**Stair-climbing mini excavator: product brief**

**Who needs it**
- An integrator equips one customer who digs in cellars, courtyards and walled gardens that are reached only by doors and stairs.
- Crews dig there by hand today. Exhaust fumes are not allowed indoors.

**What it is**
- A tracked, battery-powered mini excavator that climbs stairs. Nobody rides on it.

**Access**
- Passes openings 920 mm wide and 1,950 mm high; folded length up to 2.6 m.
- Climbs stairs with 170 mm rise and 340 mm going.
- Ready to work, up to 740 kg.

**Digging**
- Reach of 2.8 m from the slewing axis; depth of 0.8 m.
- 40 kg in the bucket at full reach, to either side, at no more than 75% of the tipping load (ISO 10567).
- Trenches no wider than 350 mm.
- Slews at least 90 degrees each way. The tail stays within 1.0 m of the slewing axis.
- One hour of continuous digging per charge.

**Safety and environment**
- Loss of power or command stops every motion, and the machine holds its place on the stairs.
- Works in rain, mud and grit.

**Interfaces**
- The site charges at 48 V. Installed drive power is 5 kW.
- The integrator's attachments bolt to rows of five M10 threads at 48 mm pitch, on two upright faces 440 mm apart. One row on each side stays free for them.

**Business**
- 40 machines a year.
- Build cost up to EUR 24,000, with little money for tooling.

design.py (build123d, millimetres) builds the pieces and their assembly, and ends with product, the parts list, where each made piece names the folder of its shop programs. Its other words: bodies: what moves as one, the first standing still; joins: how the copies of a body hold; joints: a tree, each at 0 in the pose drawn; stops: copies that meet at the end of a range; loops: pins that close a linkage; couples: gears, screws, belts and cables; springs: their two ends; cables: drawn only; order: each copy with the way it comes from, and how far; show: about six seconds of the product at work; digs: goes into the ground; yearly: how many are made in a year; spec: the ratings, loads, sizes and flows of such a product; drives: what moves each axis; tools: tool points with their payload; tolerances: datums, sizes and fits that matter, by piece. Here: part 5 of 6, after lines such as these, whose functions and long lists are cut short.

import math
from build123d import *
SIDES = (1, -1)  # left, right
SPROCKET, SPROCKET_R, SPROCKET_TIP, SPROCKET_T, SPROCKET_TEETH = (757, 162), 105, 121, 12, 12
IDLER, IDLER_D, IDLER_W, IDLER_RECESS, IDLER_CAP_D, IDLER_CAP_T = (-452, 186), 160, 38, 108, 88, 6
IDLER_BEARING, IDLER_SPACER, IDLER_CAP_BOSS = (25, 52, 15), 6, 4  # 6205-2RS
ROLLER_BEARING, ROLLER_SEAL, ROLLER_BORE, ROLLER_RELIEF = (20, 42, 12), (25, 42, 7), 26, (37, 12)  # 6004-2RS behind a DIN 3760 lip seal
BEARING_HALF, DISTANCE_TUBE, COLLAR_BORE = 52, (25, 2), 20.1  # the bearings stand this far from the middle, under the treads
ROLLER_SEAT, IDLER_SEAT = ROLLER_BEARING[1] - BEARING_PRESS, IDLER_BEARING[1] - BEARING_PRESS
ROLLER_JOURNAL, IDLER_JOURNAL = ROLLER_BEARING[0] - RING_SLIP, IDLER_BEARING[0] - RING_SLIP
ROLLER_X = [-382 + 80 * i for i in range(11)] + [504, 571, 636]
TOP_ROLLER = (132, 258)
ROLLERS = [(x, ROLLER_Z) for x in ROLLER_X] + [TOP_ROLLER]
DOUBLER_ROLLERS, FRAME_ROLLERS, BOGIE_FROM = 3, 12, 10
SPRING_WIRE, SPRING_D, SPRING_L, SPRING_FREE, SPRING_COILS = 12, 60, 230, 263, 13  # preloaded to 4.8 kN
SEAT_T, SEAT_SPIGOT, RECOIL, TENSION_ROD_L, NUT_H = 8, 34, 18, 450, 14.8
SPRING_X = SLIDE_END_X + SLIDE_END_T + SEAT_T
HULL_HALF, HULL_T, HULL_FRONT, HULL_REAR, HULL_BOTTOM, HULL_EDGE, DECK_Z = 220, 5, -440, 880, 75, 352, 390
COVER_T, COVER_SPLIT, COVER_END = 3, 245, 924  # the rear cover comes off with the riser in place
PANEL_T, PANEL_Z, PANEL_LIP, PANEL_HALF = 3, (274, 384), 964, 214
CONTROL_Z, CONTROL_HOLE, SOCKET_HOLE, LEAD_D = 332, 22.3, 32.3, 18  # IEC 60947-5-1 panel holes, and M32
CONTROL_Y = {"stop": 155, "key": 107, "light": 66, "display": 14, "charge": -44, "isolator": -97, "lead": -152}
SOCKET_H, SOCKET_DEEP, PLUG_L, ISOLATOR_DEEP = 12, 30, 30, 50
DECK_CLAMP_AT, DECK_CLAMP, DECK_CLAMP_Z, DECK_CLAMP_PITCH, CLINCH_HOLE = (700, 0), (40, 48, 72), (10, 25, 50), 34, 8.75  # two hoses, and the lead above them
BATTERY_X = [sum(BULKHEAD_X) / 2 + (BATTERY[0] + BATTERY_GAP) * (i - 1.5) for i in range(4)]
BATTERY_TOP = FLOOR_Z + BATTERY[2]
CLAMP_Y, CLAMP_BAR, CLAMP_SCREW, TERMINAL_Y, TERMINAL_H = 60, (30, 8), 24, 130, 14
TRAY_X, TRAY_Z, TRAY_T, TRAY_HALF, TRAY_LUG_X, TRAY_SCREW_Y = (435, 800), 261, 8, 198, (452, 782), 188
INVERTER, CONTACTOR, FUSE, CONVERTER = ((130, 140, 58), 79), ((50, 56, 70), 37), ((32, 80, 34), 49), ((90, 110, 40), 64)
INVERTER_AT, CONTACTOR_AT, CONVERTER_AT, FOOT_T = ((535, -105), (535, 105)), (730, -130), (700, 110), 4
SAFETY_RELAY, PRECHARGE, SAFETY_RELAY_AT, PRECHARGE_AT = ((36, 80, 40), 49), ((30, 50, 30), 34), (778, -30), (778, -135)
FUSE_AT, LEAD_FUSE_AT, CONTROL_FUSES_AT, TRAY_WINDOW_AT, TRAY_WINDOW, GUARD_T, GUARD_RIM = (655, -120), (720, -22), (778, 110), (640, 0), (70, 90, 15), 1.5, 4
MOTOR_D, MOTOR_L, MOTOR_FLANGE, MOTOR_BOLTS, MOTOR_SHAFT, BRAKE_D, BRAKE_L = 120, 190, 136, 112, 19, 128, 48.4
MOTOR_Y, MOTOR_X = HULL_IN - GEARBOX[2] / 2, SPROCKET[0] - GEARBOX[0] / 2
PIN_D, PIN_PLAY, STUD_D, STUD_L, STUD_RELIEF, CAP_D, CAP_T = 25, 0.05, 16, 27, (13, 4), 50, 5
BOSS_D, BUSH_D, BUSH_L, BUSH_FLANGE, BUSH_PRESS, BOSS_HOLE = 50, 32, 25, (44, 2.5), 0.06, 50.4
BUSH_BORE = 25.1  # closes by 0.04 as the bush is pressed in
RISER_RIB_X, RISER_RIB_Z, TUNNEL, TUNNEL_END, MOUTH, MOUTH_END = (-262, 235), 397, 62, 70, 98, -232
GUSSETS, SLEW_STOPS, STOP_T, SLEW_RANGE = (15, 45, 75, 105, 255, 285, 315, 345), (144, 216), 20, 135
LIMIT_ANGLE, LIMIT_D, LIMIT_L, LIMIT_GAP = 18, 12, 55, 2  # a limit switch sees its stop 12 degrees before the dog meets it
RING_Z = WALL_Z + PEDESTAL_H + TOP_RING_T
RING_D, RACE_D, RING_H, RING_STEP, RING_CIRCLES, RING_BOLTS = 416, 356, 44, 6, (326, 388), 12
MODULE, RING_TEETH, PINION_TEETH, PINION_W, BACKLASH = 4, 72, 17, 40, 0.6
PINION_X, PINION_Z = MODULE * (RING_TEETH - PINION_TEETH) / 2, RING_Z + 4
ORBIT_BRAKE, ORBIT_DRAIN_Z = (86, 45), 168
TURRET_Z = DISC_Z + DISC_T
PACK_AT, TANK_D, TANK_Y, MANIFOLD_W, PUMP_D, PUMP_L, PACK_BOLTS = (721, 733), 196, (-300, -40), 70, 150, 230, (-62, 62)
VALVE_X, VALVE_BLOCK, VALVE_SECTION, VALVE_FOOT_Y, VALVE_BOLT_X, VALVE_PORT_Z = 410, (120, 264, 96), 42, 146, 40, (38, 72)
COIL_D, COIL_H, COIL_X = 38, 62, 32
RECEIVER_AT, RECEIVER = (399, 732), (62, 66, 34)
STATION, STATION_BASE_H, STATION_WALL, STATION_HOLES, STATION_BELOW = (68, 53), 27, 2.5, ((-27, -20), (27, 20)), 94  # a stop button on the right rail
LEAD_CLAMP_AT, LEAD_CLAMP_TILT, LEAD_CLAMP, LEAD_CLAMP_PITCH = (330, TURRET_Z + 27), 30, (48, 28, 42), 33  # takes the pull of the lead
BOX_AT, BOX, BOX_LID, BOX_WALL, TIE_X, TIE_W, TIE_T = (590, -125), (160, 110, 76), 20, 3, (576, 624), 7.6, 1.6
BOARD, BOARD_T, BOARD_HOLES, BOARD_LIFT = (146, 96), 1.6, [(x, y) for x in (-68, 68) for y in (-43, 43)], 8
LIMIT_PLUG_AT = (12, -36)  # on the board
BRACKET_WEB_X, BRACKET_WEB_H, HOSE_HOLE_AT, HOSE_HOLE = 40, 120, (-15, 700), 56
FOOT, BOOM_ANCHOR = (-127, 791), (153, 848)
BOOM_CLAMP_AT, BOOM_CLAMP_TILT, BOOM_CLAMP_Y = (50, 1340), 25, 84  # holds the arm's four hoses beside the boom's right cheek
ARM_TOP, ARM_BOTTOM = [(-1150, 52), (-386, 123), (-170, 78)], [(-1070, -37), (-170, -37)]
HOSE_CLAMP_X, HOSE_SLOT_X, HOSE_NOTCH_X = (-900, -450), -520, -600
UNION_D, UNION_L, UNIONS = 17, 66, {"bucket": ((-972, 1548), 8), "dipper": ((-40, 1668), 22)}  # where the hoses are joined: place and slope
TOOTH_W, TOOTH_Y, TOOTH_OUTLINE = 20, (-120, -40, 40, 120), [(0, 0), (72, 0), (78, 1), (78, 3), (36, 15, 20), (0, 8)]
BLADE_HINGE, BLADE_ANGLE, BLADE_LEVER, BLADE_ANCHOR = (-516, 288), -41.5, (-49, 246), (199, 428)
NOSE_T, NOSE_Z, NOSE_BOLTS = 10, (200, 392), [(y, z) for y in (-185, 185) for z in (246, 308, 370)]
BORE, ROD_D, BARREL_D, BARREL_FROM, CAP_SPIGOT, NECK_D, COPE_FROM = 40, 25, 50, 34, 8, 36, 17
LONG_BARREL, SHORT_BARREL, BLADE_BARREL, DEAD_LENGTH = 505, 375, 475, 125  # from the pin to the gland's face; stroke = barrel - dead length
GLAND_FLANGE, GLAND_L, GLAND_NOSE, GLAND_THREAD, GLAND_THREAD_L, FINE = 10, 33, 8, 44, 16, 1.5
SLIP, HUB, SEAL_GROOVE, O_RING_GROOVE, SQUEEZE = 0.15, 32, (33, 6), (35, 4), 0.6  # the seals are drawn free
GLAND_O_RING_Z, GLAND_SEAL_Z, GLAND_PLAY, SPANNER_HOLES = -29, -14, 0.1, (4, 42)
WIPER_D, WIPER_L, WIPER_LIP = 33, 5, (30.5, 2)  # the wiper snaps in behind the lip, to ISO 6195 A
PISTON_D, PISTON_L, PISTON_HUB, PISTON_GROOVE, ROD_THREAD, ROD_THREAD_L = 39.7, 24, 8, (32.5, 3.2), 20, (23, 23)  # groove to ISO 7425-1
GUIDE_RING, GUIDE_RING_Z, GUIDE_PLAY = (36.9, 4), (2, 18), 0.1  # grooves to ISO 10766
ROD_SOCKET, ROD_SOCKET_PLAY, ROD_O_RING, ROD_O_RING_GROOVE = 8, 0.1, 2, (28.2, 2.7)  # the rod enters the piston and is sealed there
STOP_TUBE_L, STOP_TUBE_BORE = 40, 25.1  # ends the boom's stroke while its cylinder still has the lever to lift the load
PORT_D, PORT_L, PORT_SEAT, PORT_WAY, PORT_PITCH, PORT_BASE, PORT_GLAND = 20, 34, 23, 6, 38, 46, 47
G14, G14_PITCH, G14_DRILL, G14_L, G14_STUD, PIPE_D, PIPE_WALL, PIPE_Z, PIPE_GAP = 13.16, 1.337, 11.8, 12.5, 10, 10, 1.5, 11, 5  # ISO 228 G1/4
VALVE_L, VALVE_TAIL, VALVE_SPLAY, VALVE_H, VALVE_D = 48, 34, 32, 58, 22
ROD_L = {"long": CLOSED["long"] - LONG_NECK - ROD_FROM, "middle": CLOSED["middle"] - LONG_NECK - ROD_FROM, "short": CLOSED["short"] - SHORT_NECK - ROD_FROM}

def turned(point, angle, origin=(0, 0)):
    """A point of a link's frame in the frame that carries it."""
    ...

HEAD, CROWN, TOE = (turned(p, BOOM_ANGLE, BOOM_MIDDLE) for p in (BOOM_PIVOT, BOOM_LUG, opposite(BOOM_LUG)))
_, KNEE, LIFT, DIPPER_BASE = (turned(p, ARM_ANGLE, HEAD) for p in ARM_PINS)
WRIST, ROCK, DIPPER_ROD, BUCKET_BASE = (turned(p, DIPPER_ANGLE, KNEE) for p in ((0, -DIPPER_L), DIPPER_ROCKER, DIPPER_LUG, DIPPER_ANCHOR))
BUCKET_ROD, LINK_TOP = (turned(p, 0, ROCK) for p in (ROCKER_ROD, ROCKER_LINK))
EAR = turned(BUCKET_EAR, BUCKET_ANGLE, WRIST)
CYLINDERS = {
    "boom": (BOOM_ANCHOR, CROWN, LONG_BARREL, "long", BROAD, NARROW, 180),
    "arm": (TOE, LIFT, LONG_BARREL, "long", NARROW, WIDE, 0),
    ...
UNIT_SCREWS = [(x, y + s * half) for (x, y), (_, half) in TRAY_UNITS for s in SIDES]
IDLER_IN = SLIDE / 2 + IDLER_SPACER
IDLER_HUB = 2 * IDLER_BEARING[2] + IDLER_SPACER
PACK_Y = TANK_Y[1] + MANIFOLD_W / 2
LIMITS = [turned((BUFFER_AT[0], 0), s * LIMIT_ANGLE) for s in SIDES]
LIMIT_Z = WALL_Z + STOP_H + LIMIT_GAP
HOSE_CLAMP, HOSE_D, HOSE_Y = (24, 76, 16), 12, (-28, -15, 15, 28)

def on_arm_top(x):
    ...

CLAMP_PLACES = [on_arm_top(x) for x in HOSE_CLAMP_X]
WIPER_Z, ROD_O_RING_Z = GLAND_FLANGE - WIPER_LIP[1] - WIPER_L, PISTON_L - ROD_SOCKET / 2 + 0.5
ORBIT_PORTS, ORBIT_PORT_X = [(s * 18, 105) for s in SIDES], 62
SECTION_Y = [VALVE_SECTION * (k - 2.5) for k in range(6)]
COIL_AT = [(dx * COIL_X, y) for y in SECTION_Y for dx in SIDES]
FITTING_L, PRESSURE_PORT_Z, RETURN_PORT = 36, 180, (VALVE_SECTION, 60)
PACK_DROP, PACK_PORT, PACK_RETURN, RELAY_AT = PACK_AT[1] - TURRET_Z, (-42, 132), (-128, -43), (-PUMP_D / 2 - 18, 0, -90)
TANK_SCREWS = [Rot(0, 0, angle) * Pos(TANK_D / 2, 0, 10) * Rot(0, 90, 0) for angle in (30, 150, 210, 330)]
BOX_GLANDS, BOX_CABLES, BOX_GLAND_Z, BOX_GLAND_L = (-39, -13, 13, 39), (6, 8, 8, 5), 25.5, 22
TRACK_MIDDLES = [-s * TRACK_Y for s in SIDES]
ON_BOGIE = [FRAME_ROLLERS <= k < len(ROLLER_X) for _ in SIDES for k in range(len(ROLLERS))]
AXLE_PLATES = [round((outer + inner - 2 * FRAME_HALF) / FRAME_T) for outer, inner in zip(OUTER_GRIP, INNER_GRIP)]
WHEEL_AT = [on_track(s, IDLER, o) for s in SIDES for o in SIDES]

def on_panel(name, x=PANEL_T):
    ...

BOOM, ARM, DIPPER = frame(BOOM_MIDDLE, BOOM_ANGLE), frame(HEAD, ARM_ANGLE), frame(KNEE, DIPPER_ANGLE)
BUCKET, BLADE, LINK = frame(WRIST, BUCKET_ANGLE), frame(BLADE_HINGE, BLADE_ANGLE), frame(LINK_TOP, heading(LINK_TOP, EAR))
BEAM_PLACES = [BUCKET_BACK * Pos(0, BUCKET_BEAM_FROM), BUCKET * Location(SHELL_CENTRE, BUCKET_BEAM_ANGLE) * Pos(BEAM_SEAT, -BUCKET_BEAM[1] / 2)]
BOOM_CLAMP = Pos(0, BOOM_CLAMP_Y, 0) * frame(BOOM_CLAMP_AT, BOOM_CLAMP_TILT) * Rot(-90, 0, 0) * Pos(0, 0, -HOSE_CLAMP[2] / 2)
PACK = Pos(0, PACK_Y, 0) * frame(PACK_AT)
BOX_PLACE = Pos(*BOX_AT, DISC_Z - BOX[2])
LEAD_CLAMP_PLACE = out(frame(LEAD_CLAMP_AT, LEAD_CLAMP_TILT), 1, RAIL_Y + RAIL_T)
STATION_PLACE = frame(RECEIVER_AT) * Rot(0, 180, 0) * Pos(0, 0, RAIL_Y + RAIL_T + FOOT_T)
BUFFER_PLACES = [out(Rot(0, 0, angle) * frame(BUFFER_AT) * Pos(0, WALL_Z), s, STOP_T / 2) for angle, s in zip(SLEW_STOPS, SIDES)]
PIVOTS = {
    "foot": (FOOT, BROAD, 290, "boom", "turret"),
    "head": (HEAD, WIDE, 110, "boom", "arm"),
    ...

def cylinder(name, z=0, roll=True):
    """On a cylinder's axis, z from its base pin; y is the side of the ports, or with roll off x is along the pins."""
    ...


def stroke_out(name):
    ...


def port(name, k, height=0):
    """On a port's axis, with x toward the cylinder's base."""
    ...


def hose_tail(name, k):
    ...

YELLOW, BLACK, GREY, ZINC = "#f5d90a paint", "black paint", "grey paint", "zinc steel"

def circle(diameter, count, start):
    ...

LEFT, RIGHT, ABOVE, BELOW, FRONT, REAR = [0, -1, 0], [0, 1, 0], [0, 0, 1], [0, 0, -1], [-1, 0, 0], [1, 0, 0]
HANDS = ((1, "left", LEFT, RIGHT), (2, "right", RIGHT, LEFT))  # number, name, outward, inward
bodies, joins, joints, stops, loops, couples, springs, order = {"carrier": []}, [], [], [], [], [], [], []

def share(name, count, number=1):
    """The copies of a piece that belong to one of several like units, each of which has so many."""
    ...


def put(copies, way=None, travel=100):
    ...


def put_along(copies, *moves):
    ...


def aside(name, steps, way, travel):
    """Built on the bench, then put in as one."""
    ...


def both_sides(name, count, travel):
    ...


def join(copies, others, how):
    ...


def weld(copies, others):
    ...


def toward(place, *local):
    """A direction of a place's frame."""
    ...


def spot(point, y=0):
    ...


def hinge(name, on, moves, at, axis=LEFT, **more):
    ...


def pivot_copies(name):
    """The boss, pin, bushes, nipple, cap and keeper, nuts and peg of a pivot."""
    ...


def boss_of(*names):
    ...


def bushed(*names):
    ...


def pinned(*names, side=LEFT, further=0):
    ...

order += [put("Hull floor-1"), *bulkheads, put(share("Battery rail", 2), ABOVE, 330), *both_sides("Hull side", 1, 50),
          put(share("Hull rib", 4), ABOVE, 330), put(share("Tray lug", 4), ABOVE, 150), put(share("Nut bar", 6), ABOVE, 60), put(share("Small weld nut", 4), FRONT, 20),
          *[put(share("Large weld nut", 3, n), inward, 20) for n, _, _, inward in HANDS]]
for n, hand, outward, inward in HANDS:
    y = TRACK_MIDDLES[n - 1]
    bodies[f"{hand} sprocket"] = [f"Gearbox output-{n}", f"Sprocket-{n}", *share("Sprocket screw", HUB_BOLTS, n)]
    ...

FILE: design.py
# Track frames, rollers, idlers and tracks
for n, hand, outward, inward in HANDS:
    y, count = TRACK_MIDDLES[n - 1], len(ROLLERS)
    inner, outer, lid = f"Inner frame plate-{n}", f"Outer frame plate-{n}", f"Frame lid-{n}"
    crossing = [*share("Slide guide", 2, n), f"Abutment-{n}", *share("Frame rib", 2, n)]
    weld([inner, outer], [lid, *crossing])
    weld([lid], crossing)
    weld([outer], [f"Nose doubler-{n}"])
    weld([inner], share("Mount pad", 2, n))
    steps = [put(inner), put(lid, outward), put(crossing, outward), put(outer, outward), put(f"Nose doubler-{n}", outward), put(share("Mount pad", 2, n), inward)]
    for k in range(count):
        r = count * (n - 1) + k + 1
        name = f"{hand} roller {k + 1}"
        rings = list(zip(share("Roller bearing inner", 2, r), share("Roller bearing outer", 2, r)))
        plates, bogie = AXLE_PLATES[r - 1], ON_BOGIE[r - 1]
        shaft = f"{('Roller', 'Nose', 'Bogie')[plates - 2]} axle-{AXLE_PLATES[:r].count(plates)}"
        seals, sleeves = share("Roller seal", 2, r), share("Bogie collar" if bogie else "Roller collar", 2, ON_BOGIE[:r].count(bogie))
        bodies[name] = [f"Roller-{r}", *share("Roller bearing outer", 2, r), *seals]
        join(bodies[name][:1], bodies[name][1:], "press")
        hinge(name, "carrier", name, spot(ROLLERS[k], y))
        if k in (0, len(ROLLER_X) - 1):  # the track turns every roller; only the two that it wraps are coupled
            couples.append({"follows": name, "drive": f"{hand} track", "between": [f"Roller-{r}", f"Sprocket-{n}"], "belt": f"Track-{n}"})
        if k == BOGIE_FROM:
            steps += [put(f"Bogie strip-{n}", outward, 20), put(f"Bogie strip-{n + 2}", inward, 20)]
        steps += aside(name, [put(f"Roller-{r}"), put(list(rings[0]), outward, 25), put(f"Distance tube-{r}", inward, 130), put(list(rings[1]), inward, 25),
                              *[put(part[j], way, 20) for part in (seals, sleeves) for j, way in enumerate((outward, inward))]],
                       ABOVE if ROLLERS[k] == TOP_ROLLER else BELOW, 70) + [put(shaft, outward, 175)]
    steps += [put(share(part, 2 * count, n)[j::2], way, 30) for part in ("Axle cap", "Axle screw") for j, way in enumerate((outward, inward))]

    slider, spacers, nuts = f"{hand} slide", share("Idler spacer", 4, n), [f"Tension nut-{n + k}" for k in (0, 2, 4)]
    bodies[slider] = [f"Idler slide-{n}", f"Slide end-{n}", f"Idler axle-{n}", f"Spring seat-{n}", *spacers, *share("Idler bearing inner", 4, n),
                      *share("Idler cap", 2, n), *share("Idler screw", 2, n)]
    weld([f"Idler slide-{n}"], [f"Slide end-{n}"])
    joints.append({"name": f"{hand} recoil", "type": "slide", "on": "carrier", "moves": slider, "at": spot(IDLER, y), "axis": REAR, "range": [0, RECOIL]})
    stops += [{"joint": f"{hand} recoil", "at": 0, "between": [f"Slide end-{n}", f"Rod head nut-{n}"]},
              {"joint": f"{hand} recoil", "at": RECOIL, "between": [f"Spring seat-{n}", f"Spring seat-{n + 2}"]}]
    springs.append({"copy": f"Recoil spring-{n}", "from": [slider, [SPRING_X, y, IDLER[1]]], "to": ["carrier", [SPRING_X + SPRING_L, y, IDLER[1]]]})
    tensioner = [put(f"Idler slide-{n}"), put(f"Slide end-{n}", REAR, 20),
                 *aside(f"{hand} tension rod", [put(f"Tension rod-{n}"), put(f"Rod head nut-{n}", FRONT, 30)], FRONT, 800),
                 *[put(part, REAR, 440) for part in (f"Spring seat-{n}", f"Recoil spring-{n}", f"Spring seat-{n + 2}", *nuts[:2])], put(f"Idler axle-{n}", outward, 120)]
    for k, way in enumerate((outward, inward)):
        w, name = 2 * n - 1 + k, f"{hand} {('outer', 'inner')[k]} idler"
        rings = list(zip(share("Idler bearing inner", 2, w), share("Idler bearing outer", 2, w)))
        bodies[name] = [f"Idler wheel-{w}", *share("Idler bearing outer", 2, w)]
        join(bodies[name][:1], bodies[name][1:], "press")
        hinge(name, slider, name, list((WHEEL_AT[w - 1] * Pos(0, 0, IDLER_IN + IDLER_HUB / 2)).position))
        couples.append({"follows": name, "drive": f"{hand} track", "between": [f"Idler wheel-{w}", f"Sprocket-{n}"], "belt": f"Track-{n}"})
        tensioner += [put(spacers[2 * k], way, 50),
                      *aside(name, [put(f"Idler wheel-{w}"), put(list(rings[0]), [-c for c in way], 20), put(spacers[2 * k + 1], way, 35),
                                    put(list(rings[1]), way, 30)], way, 50),
                      put(f"Idler cap-{w}", way, 15), put(f"Idler screw-{w}", way, 30)]
    steps += [*aside(f"{hand} tensioner", tensioner, FRONT, 750), put_along(nuts[2], (55, 0, 0), [110 * c for c in outward])]
    order += [*aside(f"{hand} frame", steps, outward, 200), put_along(share("Frame bolt, thread lock", 8, n), [60 * c for c in inward], (0, 0, 280)),
              put(f"Track-{n}") | {"in_place": "wound"},  # it is endless: levered on with the idler run back, then tensioned
              put(f"Side plate-{n}", outward, 20), put(share("Side plate screw, thread lock", 6, n), outward, 10),
              put(f"Louvre plate-{n}", outward, 20), put(share("Louvre screw, thread lock", 4, n), outward, 10)]

# Stabilizer, batteries, electrics and covers
bodies["blade"] = [*share("Blade leg", 2), "Leg web-1", "Blade-1"]
weld(share("Blade leg", 2), ["Leg web-1", "Blade-1", *boss_of("hinge")])
weld(["Nose plate-1"], share("Nose lug", 2))
join(["Electrics tray-1"], ["Tray edge guard-1"], "glue")
order += aside("stabilizer", [
    put("Nose plate-1"), put(share("Nose lug", 2), FRONT),
    *aside("blade", [put("Blade leg-2"), put(["Leg web-1", *boss_of("hinge")], LEFT, 140), put("Blade leg-1", LEFT, 40), put("Blade-1", toward(BLADE, -1, 0), 50),
                     *bushed("hinge")], ABOVE, 150), *pinned("hinge")], FRONT, 200)
for pad, holder in zip(share("Battery pad", 5), ["Bulkhead-1", *share("Battery", 4)]):
    join([holder], [pad], "glue")
join(["Rear cover-1"], share("Clinch nut", 2), "press")
order += [put(share("Nose bolt", len(NOSE_BOLTS)), FRONT, 35), put(share("Nose nut", len(NOSE_BOLTS)), REAR, 20), put("Battery pad-1", REAR, 20),
          *[put(f"Rail pad-{n}", inward, 20) for n, _, _, inward in HANDS],
          *[step for n in range(1, 5) for step in aside(f"battery {n}", [put(f"Battery-{n}"), put(f"Battery pad-{n + 1}", REAR, 20)], ABOVE, 330)],
          *[step for n in (1, 2) for step in aside(f"clamp {n}", [put(f"Battery clamp-{n}"), put(f"Foam strip-{n}", BELOW, 20)], ABOVE, 100)],
          put(share("Clamp bolt, thread lock", 4), ABOVE, 30),
          *aside("electrics", [put("Electrics tray-1"), put("Tray edge guard-1", ABOVE, 20),
                               put([*share("Traction inverter", 2), "Main contactor-1", "Main fuse-1", "Turret fuse-1", "Control fuse box-1", "Converter-1",
                                    "Safety relay-1", "Precharge module-1"], ABOVE, 30),
                               put(share("Unit screw, thread lock", len(UNIT_SCREWS)), ABOVE, 15)], ABOVE, 140), put(share("Tray screw, thread lock", 4), ABOVE, 20),
          *aside("panel", [put("Rear panel-1"), put(["Emergency stop body-1", "Emergency stop head-1"], REAR, 55),
                           put(["Key switch-1", "Flashing light-1", "Display-1", "Charging socket-1", "Battery isolator-1", "Lead socket-1"], REAR, 55),
                           put(share("Panel nut", 6) + ["Socket nut-1"], FRONT, 55)], REAR, 80),
          put(share("Panel screw, thread lock", 4), REAR, 15), put_along("Front cover-1", (0, 0, 40), (300, 0, 0), (0, 0, 100)),
          *aside("rear cover", [put("Rear cover-1"), put(share("Clinch nut", 2), BELOW, 10)], ABOVE, 80),
          put(share("Cover screw, thread lock", 12), ABOVE, 15), put("Lead plug-1", REAR, 40), put("Deck clamp-1", ABOVE, 20),
          put(share("Deck clamp screw, nylon patch", 2), ABOVE, 85)]

# Cylinders
RANGES = {"boom": (-13.4, 60.4), "arm": (-82.6, 3.5), "dipper": (-94.5, 3.2), "bucket": (-97.2, 62.7), "blade": (-3.5, 90)}  # what the strokes give
UNFOLDED = {"arm stroke": 300}  # for travel the bucket lies just above the blade; this lifts it clear
BARRELS = ["Long barrel-1", "Long barrel-2", "Long barrel-3", "Short barrel-1", "Blade barrel-1"]
RODS = ["Long rod-1", "Long rod-2", "Middle rod-1", "Short rod-1", "Middle rod-2"]
NECKS = ["Long neck-1", "Long neck-2", "Long neck-3", "Short neck-1", "Long neck-4"]
PIPES = ["Long pipe-1", "Long pipe-2", "Long pipe-3", "Short pipe-1", "Blade pipe-1"]
cylinder_steps = {}
for n, (name, tube, shaft, cone, line) in enumerate(zip(CYLINDERS, BARRELS, RODS, NECKS, PIPES), 1):
    base, tip, barrel_length = CYLINDERS[name][:3]
    ahead, back, ported = toward(cylinder(name), 0, 0, 1), toward(cylinder(name), 0, 0, -1), toward(cylinder(name), 0, 1, 0)
    along_pipe = (ahead, back) if name == "blade" else (back, ahead)
    pipe_bosses, seals = share("Pipe boss", 2, n), [f"Gland O-ring-{n}", f"Rod seal-{n}", f"Wiper-{n}", f"Back-up ring-{n}"]
    bodies[f"{name} barrel"] = [tube, f"Base cap-{n}", f"Port boss-{n}", *pipe_bosses, line, f"Lock valve-{n}", *share("Banjo bolt", 2, n), f"Port plug-{n}",
                                f"Gland-{n}", *seals]
    guides = share("Guide ring", 2, n)
    bodies[f"{name} rod"] = [shaft, cone, f"Piston-{n}", f"Piston seal-{n}", *guides, f"Piston O-ring-{n}", f"Piston set screw-{n}"]
    stop_tube = ["Stop tube-1"] * (name == "boom")
    bodies[f"{name} rod"] += stop_tube
    join([shaft], stop_tube, "glue")
    weld([tube], [f"Base cap-{n}", f"Port boss-{n}", *pipe_bosses])
    weld([line], pipe_bosses)
    weld([f"Base cap-{n}"], boss_of(f"{name} base"))
    weld([cone], boss_of(f"{name} rod"))
    cylinder_steps[name] = [  # the barrel is honed once its bosses and pipe are on, and then closed by its cap
        put(tube), put(f"Port boss-{n}", ported, 20),
        *aside(f"{name} pipe", [put(pipe_bosses[0]), put(line, along_pipe[0], 20), put(pipe_bosses[1], along_pipe[0], 20)], ported, 20),
        put(f"Base cap-{n}", back, 20), put(boss_of(f"{name} base"), back, 30), *bushed(f"{name} base"),
        *aside(f"{name} rod", [put(cone), put(boss_of(f"{name} rod"), ahead, 30), *bushed(f"{name} rod"), put(shaft, back, 30),
                               *aside(f"{name} gland", [put(f"Gland-{n}"), put(seals[3], back, 20), put(seals[0], back, 20),
                                                        put(seals[1], ahead, 30), put(seals[2], ahead, 10)],
                                      back, barrel_length), *[put(copy, back, 80) for copy in stop_tube],
                               *aside(f"{name} piston", [put(f"Piston-{n}"), put([f"Piston seal-{n}", f"Piston O-ring-{n}", guides[1]], ahead, 25),
                                                         put(guides[0], back, 20)], back, 40),
                               put(f"Piston set screw-{n}", toward(cylinder(name), 1, 0, 0), 10)], ahead, barrel_length),
        put([f"Lock valve-{n}", f"Port plug-{n}"], ported, 20), put(share("Banjo bolt", 2, n), ported, VALVE_H + 15)]

# Riser, slew ring and turret
weld(["Riser-1"], [*share("Riser front rib", 2), "Riser rear rib-1", *share("Riser lug", 2)])
weld(["Riser rear rib-1"], share("Riser lug", 2))
weld(["Pedestal foot-1", "Pedestal top-1"], ["Pedestal wall-1", *share("Gusset", len(GUSSETS))])
weld(["Pedestal foot-1", "Pedestal wall-1", "Pedestal top-1"], share("Slew stop", 2))
order += aside("riser", [
    put("Riser-1"), put([*share("Riser front rib", 2), "Riser rear rib-1"], BELOW, 140), put(share("Riser lug", 2), BELOW, 140),
    *aside("pedestal", [put("Pedestal foot-1"), put("Pedestal wall-1", ABOVE, 20), put(share("Gusset", len(GUSSETS)), ABOVE, 60), put("Pedestal top-1", ABOVE, 20),
                        put(share("Slew stop", 2), FRONT, 60),
                        *[put([f"Buffer stud-{n}", f"Buffer rubber-{n}"], toward(place, 0, 0, 1), 25) for n, place in enumerate(BUFFER_PLACES, 1)]], ABOVE, 100),
    put(share("Pedestal bolt", 8), ABOVE, 35), put(share("Pedestal nut", 8), BELOW, 140),
    *aside("blade cylinder", cylinder_steps["blade"], BELOW, 250), *pinned("blade base", side=RIGHT, further=190)], ABOVE, 300)
order += [put(share("Riser shim", 4), BELOW, 45), *both_sides("Riser bolt", 10, 35), *pinned("blade rod"), put(["Slew ring inner-1", "Slew ring outer-1"], ABOVE),
          put(share("Inner ring screw", RING_BOLTS), ABOVE, 60), put("Grease nipple-19", RIGHT, 12)]

turret_frame = ["Turret plate-1", "Turret seat-1", "Turret skirt-1", "Slew dog-1", *share("Tail rail", 2), "Tank saddle-1"]
bracket = ["Bracket base-1", *share("Bracket cheek", 2), "Bracket web-1"]
valves, pack, radio = ["Valve stack-1", *share("Valve coil", 12)], ["Pump manifold-1", "Oil tank-1", "Pump motor-1"], ["Receiver foot-1", "Radio receiver-1"]
station, limits = [f"Stop station {part}-1" for part in ("base", "lid", "head")], share("Slew limit switch", 2)
plugs, limit_nuts = share("Hole plug", 2), share("Limit nut, thread lock", 4)
bodies["turret"] = [*turret_frame, *bracket, *valves, *pack, *radio, "Slew ring outer-1", *share("Outer ring screw", RING_BOLTS), "Slew motor case-1",
                    *share("Slew motor screw", 2), *share("Bracket bolt", 8), *share("Valve bolt", 4), *share("Pack bolt", 2), *share("Receiver screw, nylon patch", 2),
                    *share("Tank screw, thread lock", 4), *share("Pump motor bolt", 4), "Hose grommet-1", "Lead clamp-1", *share("Lead clamp screw, nylon patch", 2),
                    "Control box-1", "Control box lid-1", "Valve driver board-1", *share("Board screw", 4), *share("Cable tie", 2), "Tank O-ring-1", "Grease nipple-19",
                    *station, "Stop bracket-1", *share("Stop bracket screw, nylon patch", 2), *share("Stop station screw, nylon patch", 2), *limits, *limit_nuts, *plugs]
bodies["pinion"] = ["Slew motor shaft-1", "Pinion key-1", "Slew pinion-1", "Axle cap-61", "Axle screw-61"]
weld(turret_frame[:1], turret_frame[1:])
weld(share("Bracket cheek", 2), ["Bracket base-1", "Bracket web-1"])
weld(["Bracket base-1"], ["Bracket web-1"])
join(["Bracket cheek-1"], ["Hose grommet-1"], "glue")
join(share("Cable tie", 2), ["Control box-1", "Control box lid-1", "Turret plate-1"], "tie")
hinge("slew", "carrier", "turret", [0, 0, RING_Z + RING_H / 2], ABOVE, range=[-SLEW_RANGE, SLEW_RANGE], after=UNFOLDED)
hinge("slew pinion", "turret", "pinion", [PINION_X, 0, TURRET_Z], ABOVE)
couples.append({"follows": "slew pinion", "drive": "slew", "ratio": -RING_TEETH / PINION_TEETH, "between": ["Slew pinion-1", "Slew ring inner-1"]})
order += [
    *aside("turret", [put(turret_frame[0]), put(turret_frame[1:4], BELOW, 50), put(turret_frame[4:], ABOVE, 50), put(plugs + limits, ABOVE, 45),
                      put(limit_nuts[::2], ABOVE, 20), put(limit_nuts[1::2], BELOW, 35)], ABOVE, 150),
    put(share("Outer ring screw", RING_BOLTS), ABOVE, 45),
    *aside("bracket", [put(bracket[0]), put(bracket[1:3], ABOVE, 20), put(bracket[3], ABOVE, 260), put("Hose grommet-1", LEFT, 20)], ABOVE, 200),
    put(share("Bracket bolt", 8), ABOVE, 30),
    *aside("slew drive", [put(["Slew motor case-1", "Slew motor shaft-1"]), put("Pinion key-1", REAR, 15), put("Slew pinion-1", BELOW, 50), put("Axle cap-61", BELOW, 10),
                          put("Axle screw-61", BELOW, 30)], ABOVE, 340), put(share("Slew motor screw", 2), ABOVE, 35),
    put(valves[0], ABOVE), put(share("Valve bolt", 4), ABOVE, 25), put(valves[1:], ABOVE, 25),
    *aside("power pack", [put(pack[0]), put("Tank O-ring-1", LEFT, 15), put(pack[1], LEFT, 45), put(pack[2], RIGHT, 30), put(share("Pump motor bolt", 4), RIGHT, 25),
                          *[put(screw, toward(PACK * place, 0, 0, 1), 15) for screw, place in zip(share("Tank screw, thread lock", 4), TANK_SCREWS)]], ABOVE, 150),
    put(share("Pack bolt", 2), BELOW, 35), put(radio, LEFT, 30), put(share("Receiver screw, nylon patch", 2), LEFT, 15),
    put("Stop bracket-1", RIGHT, 20), put(share("Stop bracket screw, nylon patch", 2), RIGHT, 15), put(station[0], RIGHT, 20),
    put(share("Stop station screw, nylon patch", 2), RIGHT, 35), put(station[1:], RIGHT, 20),
    put("Lead clamp-1", LEFT, 30), put(share("Lead clamp screw, nylon patch", 2), LEFT, 55),
    *aside("control box", [put("Control box-1"), put("Valve driver board-1", ABOVE, 60), put(share("Board screw", 4), ABOVE, 12),
                           put("Control box lid-1", ABOVE, 20)], LEFT, 150),
    put(share("Cable tie", 2)) | {"in_place": "tied"}]

# Arm
bodies["boom"] = [*share("Boom cheek", 2), *share("Boom web", 2), "Hose lug-1", "Hose clamp-3", "Hose clamp screw-3"]
arm_webs, clamp_nuts = ["Arm top-1", "Arm bottom-1", *share("Arm rib", 3)], share("Small weld nut", 2, 3)
bodies["arm"] = [*share("Arm cheek", 2), *arm_webs, *share("Pin doubler", 8), *share("Hose clamp", 2), *share("Hose clamp screw", 2), *clamp_nuts]
bodies["dipper"] = [*share("Dipper cheek", 2), "Dipper front-1", "Dipper back-1"]
bodies["rocker"], bodies["link"] = share("Rocker plate", 2), ["Link tube-1"]
bodies["bucket"] = ["Bucket shell-1", "Bucket lip-1", *share("Bucket beam", 2), *share("Bucket side", 2), *share("Bucket tooth", len(TOOTH_Y)), *share("Bucket ear", 2)]
weld(share("Boom cheek", 2), share("Boom web", 2) + boss_of("foot", "head"))
weld(["Boom cheek-2"], ["Hose lug-1"])
weld(share("Arm cheek", 2), arm_webs)
weld(["Arm bottom-1"], share("Arm rib", 3))
weld(["Arm top-1"], clamp_nuts)
weld(["Arm cheek-1"], share("Pin doubler", 4, 1))
weld(["Arm cheek-2"], share("Pin doubler", 4, 2))
weld(share("Dipper cheek", 2), ["Dipper front-1", "Dipper back-1", *boss_of("knee", "rock", "wrist")])
weld(["Link tube-1"], boss_of("link top", "ear"))
weld(["Bucket shell-1"], ["Bucket lip-1", *share("Bucket side", 2), *share("Bucket ear", 2)])
weld(share("Bucket beam", 2), ["Bucket shell-1", *share("Bucket side", 2)])
weld(["Bucket lip-1"], share("Bucket side", 2) + share("Bucket tooth", len(TOOTH_Y)))
order += [
    *aside("boom", [put("Boom cheek-2"), put(share("Boom web", 2) + boss_of("foot", "head"), LEFT, 140), put("Boom cheek-1", LEFT, 40),
                    put("Hose lug-1", RIGHT, 20), *bushed("foot", "head"),
                    *[put(copy, toward(BOOM_CLAMP, 0, 0, 1), 30) for copy in ("Hose clamp-3", "Hose clamp screw-3")]], ABOVE, 250),
    *pinned("foot"), *aside("boom cylinder", cylinder_steps["boom"], REAR, 200), *pinned("boom base", "boom rod"),
    *aside("arm", [put("Arm cheek-2"), put(arm_webs[:2], LEFT), put(arm_webs[2:], LEFT), put(clamp_nuts, toward(ARM * CLAMP_PLACES[0], 0, 0, -1), 15),
                   put("Arm cheek-1", LEFT, 20), *both_sides("Pin doubler", 4, 20),
                   put(share("Hose clamp", 2), ABOVE, 30), put(share("Hose clamp screw", 2), toward(ARM * CLAMP_PLACES[0], 0, 0, 1), 30)], ABOVE, 250),
    *pinned("head"), *aside("arm cylinder", cylinder_steps["arm"], BELOW, 0)[:1], put_along("@arm cylinder", (-20, 0, -40), (-150, 0, -60)),
    *pinned("arm base", "arm rod"),
    *aside("dipper", [put("Dipper cheek-2"), put(["Dipper front-1", "Dipper back-1", *boss_of("knee", "rock", "wrist")], LEFT, 140), put("Dipper cheek-1", LEFT, 40),
                      *bushed("knee", "rock", "wrist")], BELOW, 150),
    *pinned("knee"), *aside("dipper cylinder", cylinder_steps["dipper"], [0.6, 0, -0.8], 120), *pinned("dipper base", "dipper rod"),
    *aside("bucket", [put("Bucket shell-1"), put("Bucket lip-1", toward(BUCKET, 1, 0), 20),
                      *[put(f"Bucket beam-{n}", toward(place, -1, 0), 20) for n, place in enumerate(BEAM_PLACES, 1)], *both_sides("Bucket side", 1, 20),
                      put(share("Bucket tooth", len(TOOTH_Y)), toward(BUCKET, 0, 1), 20), put(share("Bucket ear", 2), toward(BUCKET, -1, 0.5), 40)], [0.87, 0, 0.5], 200),
    *pinned("wrist"), *both_sides("Rocker plate", 1, 30), *pinned("rock"), *aside("bucket cylinder", cylinder_steps["bucket"], FRONT, 150),
    *pinned("bucket base", "bucket rod"),
    *aside("link", [put("Link tube-1"), put(boss_of("link top"), toward(LINK, -1, 0), 30), put(boss_of("ear"), toward(LINK, 1, 0), 30),
                    *bushed("link top", "ear")], BELOW, 120),
    *pinned("link top", "ear")]

RIGHT_CHEEKS = {"turret": "Bracket cheek-2", "boom": "Boom cheek-2", "dipper": "Dipper cheek-2", "rocker": "Rocker plate-2", "bucket": "Bucket ear-2",
                "blade": "Blade leg-2", "hinge": "Nose lug-2", "blade base": "Riser lug-2"}
for name, (at, _, _, boss_body, fork_body) in PIVOTS.items():
    eye, shaft, bushes, nipple, caps, nuts, peg = pivot_copies(name)
    bodies[boss_body] += [eye, nipple, *bushes]
    bodies[fork_body] += [shaft, *caps, *nuts, peg]
    join([eye], bushes, "press")
    cheek = f"Pin doubler-{5 + (HEAD, KNEE, LIFT, DIPPER_BASE).index(at)}" if fork_body == "arm" else RIGHT_CHEEKS.get(name) or RIGHT_CHEEKS[fork_body]
    join([cheek], [peg], "press")

for name, on, at in (("boom", "turret", FOOT), ("arm", "boom", HEAD), ("dipper", "arm", KNEE), ("bucket", "dipper", WRIST), ("blade", "carrier", BLADE_HINGE)):
    hinge(name, on, name, spot(at), range=list(RANGES[name]))
hinge("rocker", "dipper", "rocker", spot(ROCK))
hinge("link", "rocker", "link", spot(LINK_TOP))
loops.append({"between": ["link", "bucket"], "at": spot(EAR), "axis": LEFT})
for n, (name, (base, tip, barrel_length, *_)) in enumerate(CYLINDERS.items(), 1):
    home, full = -stroke_out(name), barrel_length - DEAD_LENGTH - STOP_TUBE_L * (name == "boom") - stroke_out(name)
    hinge(f"{name} swing", PIVOTS[f"{name} base"][4], f"{name} barrel", spot(base))
    joints.append({"name": f"{name} stroke", "type": "slide", "on": f"{name} barrel", "moves": f"{name} rod", "at": spot(base), "axis": toward(cylinder(name), 0, 0, 1),
                   "range": [home, full]} | ({} if name == "arm" else {"after": UNFOLDED}))
    stops += [{"joint": f"{name} stroke", "at": home, "between": [f"Piston-{n}", f"Base cap-{n}"]},
              {"joint": f"{name} stroke", "at": full, "between": ["Stop tube-1" if name == "boom" else f"Piston-{n}", f"Gland-{n}"]}]
    loops.append({"between": [f"{name} rod", PIVOTS[f"{name} rod"][4]], "at": spot(tip), "axis": LEFT})

# The boom's cylinder lifts by pulling, so it is rated on the ring round its rod, at the pump's full pressure. The others are rated pushing, and pull with 61%.
RELIEF_BAR, WORKING_SHARE, LITRES_A_MINUTE = {"boom": 200, "arm": 150, "dipper": 150, "bucket": 150, "blade": 100}, 0.9, 5.5  # the boom is lowered with 150 bar
AREA = {name: math.pi * (BORE ** 2 - ROD_D ** 2 * (name == "boom")) / 4 for name in CYLINDERS}
drives = [{"joint": f"{hand} track", "by": [f"Motor stator-{n}", f"Motor rotor-{n}"], "rated": 175, "peak": 450, "speed": 450, "brake": True} for n, hand, *_ in HANDS]
# The slew motor's disc brake holds 1700 N m at the ring. The cylinders have no friction brake: their load-holding valves lock the oil
drives += [{"joint": "slew", "by": ["Slew motor case-1", "Slew motor shaft-1"], "rated": 650, "peak": 800, "speed": 35, "brake": True}]
drives += [{"joint": f"{name} stroke", "by": [tube, f"Piston-{n}"], "rated": round(AREA[name] * WORKING_SHARE * RELIEF_BAR[name] / 10),
            "peak": round(AREA[name] * RELIEF_BAR[name] / 10), "speed": round(LITRES_A_MINUTE * 1e6 / 60 / AREA[name]), "brake": True}
           for n, (name, tube) in enumerate(zip(CYLINDERS, BARRELS), 1)]

# Supply rails
#   48 V, 175 A fuse: four 12.8 V 100 Ah lithium batteries in series, main fuse, isolator, main contactor. It feeds both traction inverters (100 A peak each, 35 mm2)
#     and, through the 70 A turret fuse and the start relay, the pump motor (57 A, 10 mm2 in the turret lead).
#     The precharge module bridges the contactor with its resistor, and closes it once the inverters' capacitors are charged.
#   48 V, ahead of the contactor: the control fuse box, with 30 A for the charging socket and 10 A for the key switch.
#   24 V, 10 A: the converter, which the key switch feeds. It feeds the safety relay and the receiver (0.2 A each).
#   24 V, behind the safety relay: one contact for the brakes, through the inverters (1.3 A each), and one for the valve driver board (5 A).
# Stop circuit
#   Two channels run from the safety relay through the panel's button, the turret's button and the receiver's contacts, and back. If either opens, or is
#     shorted to the other or to a rail, the relay cuts the brakes' supply, the valves' supply and the contactor's coil: the track brakes close, the spools
#     centre, the slew brake closes and all motors lose power. It resets by the key, and only if the contactor's mirror contact shows that it has opened.
# Loads and inputs
#   Each traction motor: its inverter, by a three-phase cable; its Hall sensors, thermistor and brake: the same inverter, by the signal cable and the brake lead.
#   Twelve proportional solenoids (0.9 A each): pulsed low-side switches on the valve driver board, with a shunt to each pair, by the solenoid loom.
#     The board ramps each move in and out. The pump's start relay: one more switch, by the box's supply cable.
#   Two slew limit switches: the board's inputs, by their lead. Once one has seen its stop, the board lets the turret go that way only at a creep.
#   Receiver, valve driver board and inverters: one CAN pair. The turret lead takes 48 V, 0 V, both 24 V rails, that pair and both stop channels, out and back,
#     from its socket to the start relay's terminal box. Several cores are drawn as one cable
#   Display and flashing light: two cores each to the converter's input. No current flows in the frame, and nothing on board is above 60 V.
cables = []


def cable(d, *runs, first=None, last=None, finish="black rubber"):
    """Each run is a body and the points that it carries."""
    points = [(body, Vector(*point)) for body, *carried in runs for point in carried]
    chords = [(b - a).normalized() for (_, a), (_, b) in zip(points, points[1:])]
    ways = [Vector(*first) if first else chords[0], *[a + b for a, b in zip(chords, chords[1:])], Vector(*last) if last else chords[-1]]
    through = [[body, [round(c, 1) for c in at], [round(c, 3) for c in way.normalized()]] for (body, at), way in zip(points, ways)]
    cables.append({"d": d, "finish": finish, "through": through})


def stud(at, tray_unit, count, k, d):
    """Where a cable's lug lies on a terminal stud."""
    size = tray_unit[0]
    return at[0], at[1] + size[1] * ((k + 0.5) / count - 0.5), TRAY_Z + TRAY_T + size[2] + 8 + d / 2


def post(k, side):
    return BATTERY_X[k], side * TERMINAL_Y, BATTERY_TOP + TERMINAL_H + POWER_D / 2


def behind(name, deep, dy=0, dz=0):
    return HULL_REAR + PANEL_T - deep, CONTROL_Y[name] + dy, CONTROL_Z + dz


def hose(name, k, section, *runs):
    """From a port of the valve bank to a cylinder's load-holding valve."""
    tail = hose_tail(name, k)
    cable(HOSE_D, ("turret", valve_port(section, k)), *runs, (f"{name} barrel", tail.position), first=FRONT, last=toward(tail, -1, 0, 0))


def valve_port(section, k):
    return VALVE_X - VALVE_BLOCK[0] / 2 - FITTING_L, SECTION_Y[section], TURRET_Z + VALVE_PORT_Z[k]


def on_arm(x, y, lift=HOSE_CLAMP[2] / 2):
    return (ARM * on_arm_top(x) * Pos(0, y, lift)).position


POWER_D, PHASE_D, SIGNAL_D, RED = 11, 12, 5, "red rubber"
minus = [stud(at, INVERTER, 5, k, POWER_D) for at, k in zip(INVERTER_AT, (1, 3))]
plus = [stud(at, INVERTER, 5, k, POWER_D) for at, k in zip(INVERTER_AT, (0, 4))]
fuse_in, fuse_out = (stud(FUSE_AT, FUSE, 2, k, POWER_D) for k in (0, 1))
contactor_in, contactor_out = (stud(CONTACTOR_AT, CONTACTOR, 2, k, POWER_D) for k in (1, 0))
lead_fuse_in, lead_fuse_out = (stud(LEAD_FUSE_AT, FUSE, 2, k, 8) for k in (0, 1))
charge_fuse, control_feed, key_fuse = (stud(CONTROL_FUSES_AT, FUSE, 3, k, d) for k, d in enumerate((8, 8, SIGNAL_D)))
converter = [stud(CONVERTER_AT, CONVERTER, 4, k, SIGNAL_D) for k in range(4)]
coil_out, mirror_in, stop_back, valves_24, brakes_24, relay_24, stop_out, coil_feed = (stud(SAFETY_RELAY_AT, SAFETY_RELAY, 8, k, SIGNAL_D) for k in range(8))
precharge_out, precharge_coil, precharge_in, precharge_on = (stud(PRECHARGE_AT, PRECHARGE, 4, k, SIGNAL_D) for k in range(4))
lead_plus, lead_minus, lead_can, lead_24, lead_valves, lead_stop, lead_back = (behind("lead", SOCKET_DEEP, *p) for p in circle(21, 7, 0))
contactor_side = [(CONTACTOR_AT[0] + CONTACTOR[0][0] / 2, CONTACTOR_AT[1] + dy, 325) for dy in (-8, 18)]  # its coil and its mirror contact
for k, side in enumerate((1, -1, 1)):
    cable(POWER_D, ("carrier", post(k, side), post(k + 1, side)))
cable(POWER_D, ("carrier", post(3, -1), (400, -150, 352), (520, -178, 358), (615, -168, 346), fuse_in), last=(1, 0.8, -0.5), finish=RED)
cable(POWER_D, ("carrier", fuse_out, (700, -78, 352), (780, -84, 346), behind("isolator", ISOLATOR_DEEP, 6)), first=(0.6, 0.5, 1), last=REAR, finish=RED)
cable(POWER_D, ("carrier", behind("isolator", ISOLATOR_DEEP, -6), (785, -108, 346), contactor_in), first=FRONT, last=FRONT, finish=RED)
cable(POWER_D, ("carrier", contactor_out, (640, -145, 364), plus[0]), first=(-1, 0, 0.2), last=(-1, -0.2, -0.1), finish=RED)
cable(POWER_D, ("carrier", contactor_out, (768, -90, 366), (752, 30, 370), (640, 145, 360), plus[1]), first=(1, 0.7, 0.3), last=(-1, 0, 0), finish=RED)
cable(POWER_D, ("carrier", post(0, -1), (-140, -165, 335), (320, -165, 335), (440, -140, 342), minus[0]), last=REAR)
cable(POWER_D, ("carrier", minus[0], (480, -90, 346), (465, 0, 342), (480, 90, 346), minus[1]), first=(-1, 0.3, 0.1), last=(1, 0.3, -0.1))
for (x, y), side in zip(INVERTER_AT, (-1, 1)):
    terminal_box = (MOTOR_X - 60, side * (MOTOR_Y - 30), SPROCKET[1] + MOTOR_D / 2)
    phases = stud((x, y), INVERTER, 5, 2 - side, PHASE_D)
    cable(PHASE_D, ("carrier", phases, (600, side * 50, 338), (648, side * 22, 290), (640, side * 45, 232), terminal_box), first=REAR, last=(0, side, 0))
    cable(SIGNAL_D + 2, ("carrier", (x + INVERTER[0][0] / 2, side * 45, 312), (634, side * 34, 280), (612, side * 48, 236), (590, *terminal_box[1:])),
          first=REAR, last=(0, side, 0))
    cable(SIGNAL_D, ("carrier", (MOTOR_X - 95, side * MOTOR_Y, 235), (500, side * MOTOR_Y, 242), (MOTOR_X - MOTOR_L - 20, side * MOTOR_Y, SPROCKET[1] + BRAKE_D / 2)),
          first=FRONT, last=(-0.3, 0, -1))
    cable(SIGNAL_D, ("carrier", brakes_24, (735, side * 30 - 10, 332), (660, side * 42, 326), (622, side * 80, 318), (x + INVERTER[0][0] / 2, side * 90, 312)), last=FRONT)
cable(8, ("carrier", contactor_in, (745, -40, 345), (750, 70, 342), control_feed), last=(1, 0.8, -0.8), finish=RED)
cable(SIGNAL_D, ("carrier", key_fuse, (806, 122, 320), behind("key", 45, 5)), first=REAR, last=REAR, finish=RED)
cable(SIGNAL_D, ("carrier", behind("key", 45, -5), (770, 72, 336), converter[0]), first=FRONT, last=(-1, 0, -0.3), finish=RED)
cable(SIGNAL_D, ("carrier", minus[1], (620, 118, 338), converter[1]))
cable(SIGNAL_D, ("carrier", converter[2], (745, 100, 326), (756, 30, 330), relay_24), last=(0.6, -1, -0.3))
cable(SIGNAL_D, ("carrier", behind("key", 45, -5), (806, 70, 332), coil_feed), first=FRONT, last=(-0.3, -1, -0.3), finish=RED)
cable(SIGNAL_D, ("carrier", stop_out, (800, 40, 350), (806, 125, 350), behind("stop", 47, -5)), first=(0.5, 0.5, 1), last=REAR)
cable(SIGNAL_D, ("carrier", behind("stop", 47, 5), (805, 140, 362), (810, -110, 362), lead_stop), first=FRONT, last=REAR)
cable(SIGNAL_D, ("carrier", lead_back, (815, -120, 318), (800, -62, 324), stop_back), first=FRONT, last=(-1, 0.3, -0.2))
cable(SIGNAL_D, ("carrier", coil_out, (778, -92, 322), precharge_on), first=LEFT, last=(0, -1, -0.5))
cable(SIGNAL_D, ("carrier", precharge_coil, contactor_side[0]), first=(-1, 0, 1), last=FRONT)
cable(SIGNAL_D, ("carrier", contactor_side[1], (768, -92, 330), mirror_in), first=REAR, last=(0.2, 1, -0.3))
cable(SIGNAL_D, ("carrier", contactor_in, (768, -122, 345), precharge_in), first=REAR, last=BELOW, finish=RED)
cable(SIGNAL_D, ("carrier", precharge_out, (768, -150, 345), contactor_out), first=ABOVE, last=FRONT, finish=RED)
cable(SIGNAL_D, ("carrier", (CONTACTOR_AT[0] - 25, CONTACTOR_AT[1] + 15, 325), (640, -118, 338), minus[0]), first=FRONT, last=FRONT)
for name in ("light", "display"):
    cable(SIGNAL_D, ("carrier", behind(name, 35), (780, CONTROL_Y[name] / 2 + 40, 335), converter[0]), first=FRONT)
cable(8, ("carrier", behind("charge", 40), (812, -10, 340), (790, 40, 338), charge_fuse), first=FRONT, last=(-0.2, 1, -0.6), finish=RED)
cable(8, ("carrier", behind("charge", 40), (740, -60, 338), (630, -100, 348), minus[0]), first=FRONT, last=FRONT)
cable(8, ("carrier", contactor_out, (696, -122, 358), (694, -76, 336), lead_fuse_in), first=(-1, 0.1, 0.3), last=(0.8, 1, -0.5), finish=RED)
cable(8, ("carrier", lead_fuse_out, (770, -30, 342), (812, -110, 346), lead_plus), first=(1, -0.2, 0.6), last=REAR, finish=RED)
cable(8, ("carrier", minus[0], (640, -160, 340), (760, -178, 340), lead_minus), first=REAR, last=REAR)
cable(SIGNAL_D, ("carrier", converter[3], (750, 115, 356), (800, -100, 356), lead_24), last=REAR)
cable(SIGNAL_D, ("carrier", valves_24, (806, -70, 334), (818, -135, 332), lead_valves), first=REAR, last=REAR)
for x, y in INVERTER_AT:
    cable(SIGNAL_D, ("carrier", (x + INVERTER[0][0] / 2, 0.6 * y, 296), (640, 0.5 * y, 296), (715, 0.05 * y - 22, 330), (800, -90, 352), lead_can), first=REAR, last=REAR)

# The turret's lead lies on the blade's two hoses, tied to them, in a fold on the deck between the deck's clamp and the turret's. The fold stays inside
# the deck's edges and frees 1.4 m, of which a full slew needs 1.3. It slides there in use, and is held as it lies with the turret straight ahead
LEAD_Y, LANE = CONTROL_Y["lead"], 105
DECK_TOP = DECK_Z + COVER_T
THROUGH_CLAMP = [(DECK_CLAMP_AT[0] + x, DECK_CLAMP_AT[1]) for x in (30, 0, -30)]
FOLD = [(560, 0), (450, 0), (345, 0), (292, -LANE / 2), (345, -LANE), (450, -LANE), (580, -LANE), (690, -LANE), (743, -1.5 * LANE), (690, -2 * LANE)]
relay = (PACK * Pos(0, 0, -MANIFOLD_W / 2) * Pos(*RELAY_AT)).position
in_clamp = [(LEAD_CLAMP_PLACE * Pos(0, s * (LEAD_CLAMP[1] / 2 + 4), LEAD_CLAMP[2] / 2)).position for s in (-1, 1)]
cable(LEAD_D, ("carrier", on_panel("lead", PANEL_T + SOCKET_H + PLUG_L).position, (968, LEAD_Y + 2, 354), (980, LEAD_Y + 15, 398), (940, LEAD_Y + 70, 458),
               (865, -20, 474), (790, 0, 456), *[(*p, DECK_TOP + DECK_CLAMP_Z[2]) for p in THROUGH_CLAMP], *[(*p, 433) for p in FOLD], (581, -2 * LANE, 466)),
      ("turret", (441, -208, 538), (368, -194, 586), *in_clamp, (303, -191, 696), (300, -186, 772), (355, -168, 834),
       (435, -120, 848), (520, 0, 825), (535, 95, 770), relay - (25, 0, 0)),
      first=REAR, last=REAR)
for k in (0, 1):
    step, z = 14 * k, DECK_TOP + DECK_CLAMP_Z[k]
    hose("blade", k, 0, ("turret", (262 - step, -150, 672 + 2 * step), (285 - step, -228 - step, 650), (400 - step, -232 - step, 545)),
         ("carrier", (570, -2 * LANE, z + 35), *[(*p, z) for p in (FOLD[::-1] + THROUGH_CLAMP[::-1])], (790, 0, z), (843, LANE / 2, z), (790, LANE, z), (680, LANE, z),
          (540, LANE, z), (351, LANE, 416 + step), (RISER_RIB_X[1], LANE, 425 + 1.7 * step)))

# On the turret
box_in = [(BOX_PLACE * Pos(-BOX[0] / 2 + 18, y, BOX_GLAND_Z)).position for y in BOX_GLANDS]
box_glands = [[(BOX_PLACE * Pos(-BOX[0] / 2 - x, y, BOX_GLAND_Z)).position for x in (BOX_GLAND_L, BOX_GLAND_L + 14)] for y in BOX_GLANDS]
LOOM_END = (VALVE_X, -150, 812)
cable(BOX_CABLES[0], ("turret", box_in[0], *box_glands[0], (440, -178, 578), (403, -194, 625), (RECEIVER_AT[0], -194, RECEIVER_AT[1] - RECEIVER[1] / 2)), last=ABOVE)
cable(BOX_CABLES[1], ("turret", box_in[1], *box_glands[1], (430, -156, 562), (412, -205, 595), (448, -218, 690), (440, -205, 785), LOOM_END), last=RIGHT)
cable(BOX_CABLES[2], ("turret", box_in[2], *box_glands[2], (436, -95, 572), (430, -35, 574), (485, 15, 574), (570, 65, 590), (620, 105, 650), relay - (0, 0, 25)),
      last=ABOVE)
limit_tops = [(*p, LIMIT_Z + LIMIT_L) for p in LIMITS]
limit_plug = (BOX_PLACE * Pos(*LIMIT_PLUG_AT, BOX_WALL + BOARD_LIFT + BOARD_T + 10)).position
cable(BOX_CABLES[3], ("turret", limit_plug, limit_plug + (-12, 18, 20), box_in[3] + (26, -10, 8), box_in[3], *box_glands[3], (450, -62, 560), (460, -15, 560), (520, 40, 570),
                      (556, 85, 612), (525, 125, 640), (450, 150, 645), (340, 150, 645), (260, 105, 645), (232, 80, 650), limit_tops[0]), first=ABOVE, last=BELOW)
cable(BOX_CABLES[3], ("turret", limit_tops[0], (224, 52, 648), (222, 0, 630), (224, -52, 648), limit_tops[1]), first=ABOVE, last=BELOW)
cable(SIGNAL_D + 2, ("turret", (STATION_PLACE * Pos(-STATION[0] / 2 - BOX_GLAND_L, 0, STATION_BASE_H / 2)).position, (482, 178, 734), (505, 145, 740), (555, 128, 745), relay + (-25, 18, 12)),
      first=REAR, last=REAR)
cable(8, ("turret", (PINION_X + ORBIT_PORT_X, 0, TURRET_Z + ORBIT_DRAIN_Z), (240, 30, 786), (310, 130, 765), (410, 150, 748), (520, 120, 712), (585, 55, 692),
          Vector(spot(turned(PACK_RETURN, 0, PACK_AT), PACK_Y)) + (12, 9, 0)), first=REAR, last=LEFT)  # the slew brake's drain
cable(SIGNAL_D, ("turret", (RECEIVER_AT[0] + RECEIVER[0] / 2, -190, RECEIVER_AT[1]), (490, -130, 745), (545, 20, 770), (580, 95, 785), relay + (0, 0, 25)),
      first=REAR, last=BELOW)
for x, y in COIL_AT:
    top = TURRET_Z + VALVE_BLOCK[2] + COIL_H + 10
    cable(4, ("turret", LOOM_END, (VALVE_X + x * 0.8, y - 22, top + 20), (VALVE_X + x, y, top)), first=RIGHT, last=(0, 0.4, -1))
cable(HOSE_D + 2, ("turret", spot(turned(PACK_PORT, 0, PACK_AT), PACK_Y), (590, PACK_Y, 868), (470, 0, 872), (VALVE_X, 0, TURRET_Z + PRESSURE_PORT_Z)),
      first=FRONT, last=BELOW)
cable(HOSE_D, ("turret", (VALVE_X + VALVE_BLOCK[0] / 2 + FITTING_L, RETURN_PORT[0], TURRET_Z + RETURN_PORT[1]), spot(turned(PACK_RETURN, 0, PACK_AT), PACK_Y)),
      first=REAR, last=REAR)
for k, (y, z) in enumerate(ORBIT_PORTS[::-1]):
    cable(HOSE_D, ("turret", valve_port(2, k), (PINION_X + ORBIT_PORT_X, y, TURRET_Z + z)), first=FRONT, last=FRONT)

# Up the arm; where a hose passes a plate it wears a chafe sleeve
for k in (0, 1):
    s, step = 2 * k - 1, 14 * k
    hose("boom", k, 1, ("turret", (190, -100, 672 + 1.5 * step), (50, -118, 688 + step), (HOSE_HOLE_AT[0], -75, HOSE_HOLE_AT[1] + 8 * s), (-8 + step, -30 + step, 770)),
         ("boom", (22, -46 - step, 874), (55, -50 - step, 965)), ("boom barrel", (137, -50 - step, 1050), (214, -42 - step, 1104), (258, 22 - 6 * step, 1168)))
    hose("arm", k, 3, ("turret", (190, 92, 662 + 2 * step), (-100, 92, 664 + step), (-235, 92, 750 + step)),
         ("arm barrel", (-290, 50 + step, 870), (-322, 4 * step - 12, 1000)))
    for section, name, lane, clamp_y, y in ((4, "dipper", 106, HOSE_Y[2 * k], s * HOSE_Y[3]), (5, "bucket", 120, HOSE_Y[2 * k + 1], -s * HOSE_Y[2])):
        side = BOOM_CLAMP_Y + clamp_y
        clamped = [(BOOM_CLAMP * Pos(x, clamp_y, HOSE_CLAMP[2] / 2)).position for x in (-14, 14)]
        at, slope = UNIONS[name]
        joined = [spot(turned((way * UNION_L / 2, 0), slope, at), y) for way in (1, 0, -1)]
        cable(UNION_D, ("arm", *joined), finish=ZINC)  # the union and its two swaged ferrules are drawn as one sleeve on the hose
        over_head = [*joined, (-140, y, 1655)] if name == "dipper" else [(10, y, 1720), (-130, y, 1684)]
        rising = [("turret", (190, lane, 662 + 2 * step), (-100, lane, 664 + step), (-225, lane, 750 + step)),
                  ("boom", (-296, side + 16, 942), (-290, side + 8, 1060), (-225, side, 1178), (-105, side, 1268), *clamped, (198, side, 1410),
                   (300, side - 10, 1490), (332, y + 45, 1600)),
                  ("arm", (280, y + 20, 1700), (155, y, 1744), *over_head, (-240, y, 1673), (-322, y, 1667), on_arm(HOSE_CLAMP_X[1] + 14, y), on_arm(HOSE_CLAMP_X[1] - 14, y))]
        if name == "dipper":
            hose(name, k, section, *rising, ("arm", on_arm(HOSE_SLOT_X, y, -2), (ARM * Pos(-572, 50, -s * 34)).position,
                                             (ARM * Pos(HOSE_NOTCH_X, ARM_BOTTOM[0][1], -s * 38)).position),
                 ("dipper barrel", (-478, s * 40, 1378), (-572, s * 48, 1272)))
        else:
            hose(name, k, section, *rising, ("arm", on_arm(HOSE_CLAMP_X[0] + 14, y), on_arm(HOSE_CLAMP_X[0] - 14, y), *joined, (-1120, y, 1566)),
                 ("dipper", (-1232, y, 1530), (-1305, 1.5 * y, 1410)), ("bucket barrel", (-1332, 2.5 * y, 1272)))

flows = [{"of": "oil", "bar": RELIEF_BAR["bucket"], "bore": PORT_WAY - 1, "in": list(port("bucket", k, PORT_L - G14_L).position),
          "out": list((cylinder("bucket", z) * Pos(0, (BORE + ROD_D) / 4)).position)}
         for k, z in enumerate((SHORT_BARREL - PORT_GLAND - 10, PORT_BASE + 10))]


def fits(*features):
    """Each is a grade and a point on a round face."""
    return {"general": "ISO 2768-mK", "features": [{"at": list(at), "size": size, "ra": 0.8} for size, at in features]}


tolerances = {
    "Bush": fits(("js6", ((BUSH_D + BUSH_PRESS) / 2, 0, -BUSH_L / 2)), ("H7", (BUSH_BORE / 2, 0, -BUSH_L / 2))),
    **{f"{size} boss": fits(("H6", (-BUSH_D / 2, 0, 10))) for size in ("Narrow", "Wide", "Broad")},
    **{f"{size} pin": fits(("h6", ((PIN_D - PIN_PLAY) / 2, 0, 0))) for size in ("Narrow", "Wide", "Broad")},
    "Roller": fits(*[("JS6", (ROLLER_SEAT / 2, 0, s * (BEARING_HALF + ROLLER_BEARING[2] / 2))) for s in SIDES]),
    "Idler wheel": fits(*[("JS6", (IDLER_SEAT / 2, 0, z)) for z in (IDLER_BEARING[2] / 2, IDLER_HUB - IDLER_BEARING[2] / 2)]),
    **{f"{size} axle": fits(("js7", (ROLLER_JOURNAL / 2, 0, 0))) for size in ("Roller", "Nose", "Bogie")},
    "Idler axle": fits(("js7", (IDLER_JOURNAL / 2, 0, 0))),
    **{f"{size} collar": fits(("h9", (ROLLER_SEAL[0] / 2, 0, ROLLER_SEAL[2] / 2))) for size in ("Roller", "Bogie")},
    **{f"{size} barrel": fits(("H8", (-BORE / 2, 0, SHORT_BARREL / 2))) for size in ("Long", "Short", "Blade")},
    **{f"{size} rod": fits(("h7", (ROD_D / 2, 0, ROD_L["short"] / 2))) for size in ("Long", "Middle", "Short")},
    "Gland": fits(("h8", ((BORE - GLAND_PLAY) / 2, 0, -GLAND_THREAD_L - 4)), ("H8", ((ROD_D + SLIP) / 2, 0, GLAND_O_RING_Z)),
                  ("h9", (O_RING_GROOVE[0] / 2, 0, GLAND_O_RING_Z)), ("H9", (SEAL_GROOVE[0] / 2, 0, GLAND_SEAL_Z + SEAL_GROOVE[1] / 2)),
                  ("H9", (WIPER_D / 2, 0, WIPER_Z + WIPER_L / 2))),
    "Piston": fits(("h9", (PISTON_D / 2, 0, PISTON_L / 3)), ("h9", (PISTON_GROOVE[0] / 2, 0, PISTON_L / 2)),
                   *[("h8", (GUIDE_RING[0] / 2, 0, z + GUIDE_RING[1] / 2)) for z in GUIDE_RING_Z], ("H9", (ROD_O_RING_GROOVE[0] / 2, 0, ROD_O_RING_Z)),
                   ("H9", ((ROD_D + ROD_SOCKET_PLAY) / 2, 0, PISTON_L - 1))),
    "together": [[f"{side} frame plate", "Bogie strip"] for side in ("Inner", "Outer")] + [["Outer frame plate", "Nose doubler"]],
}
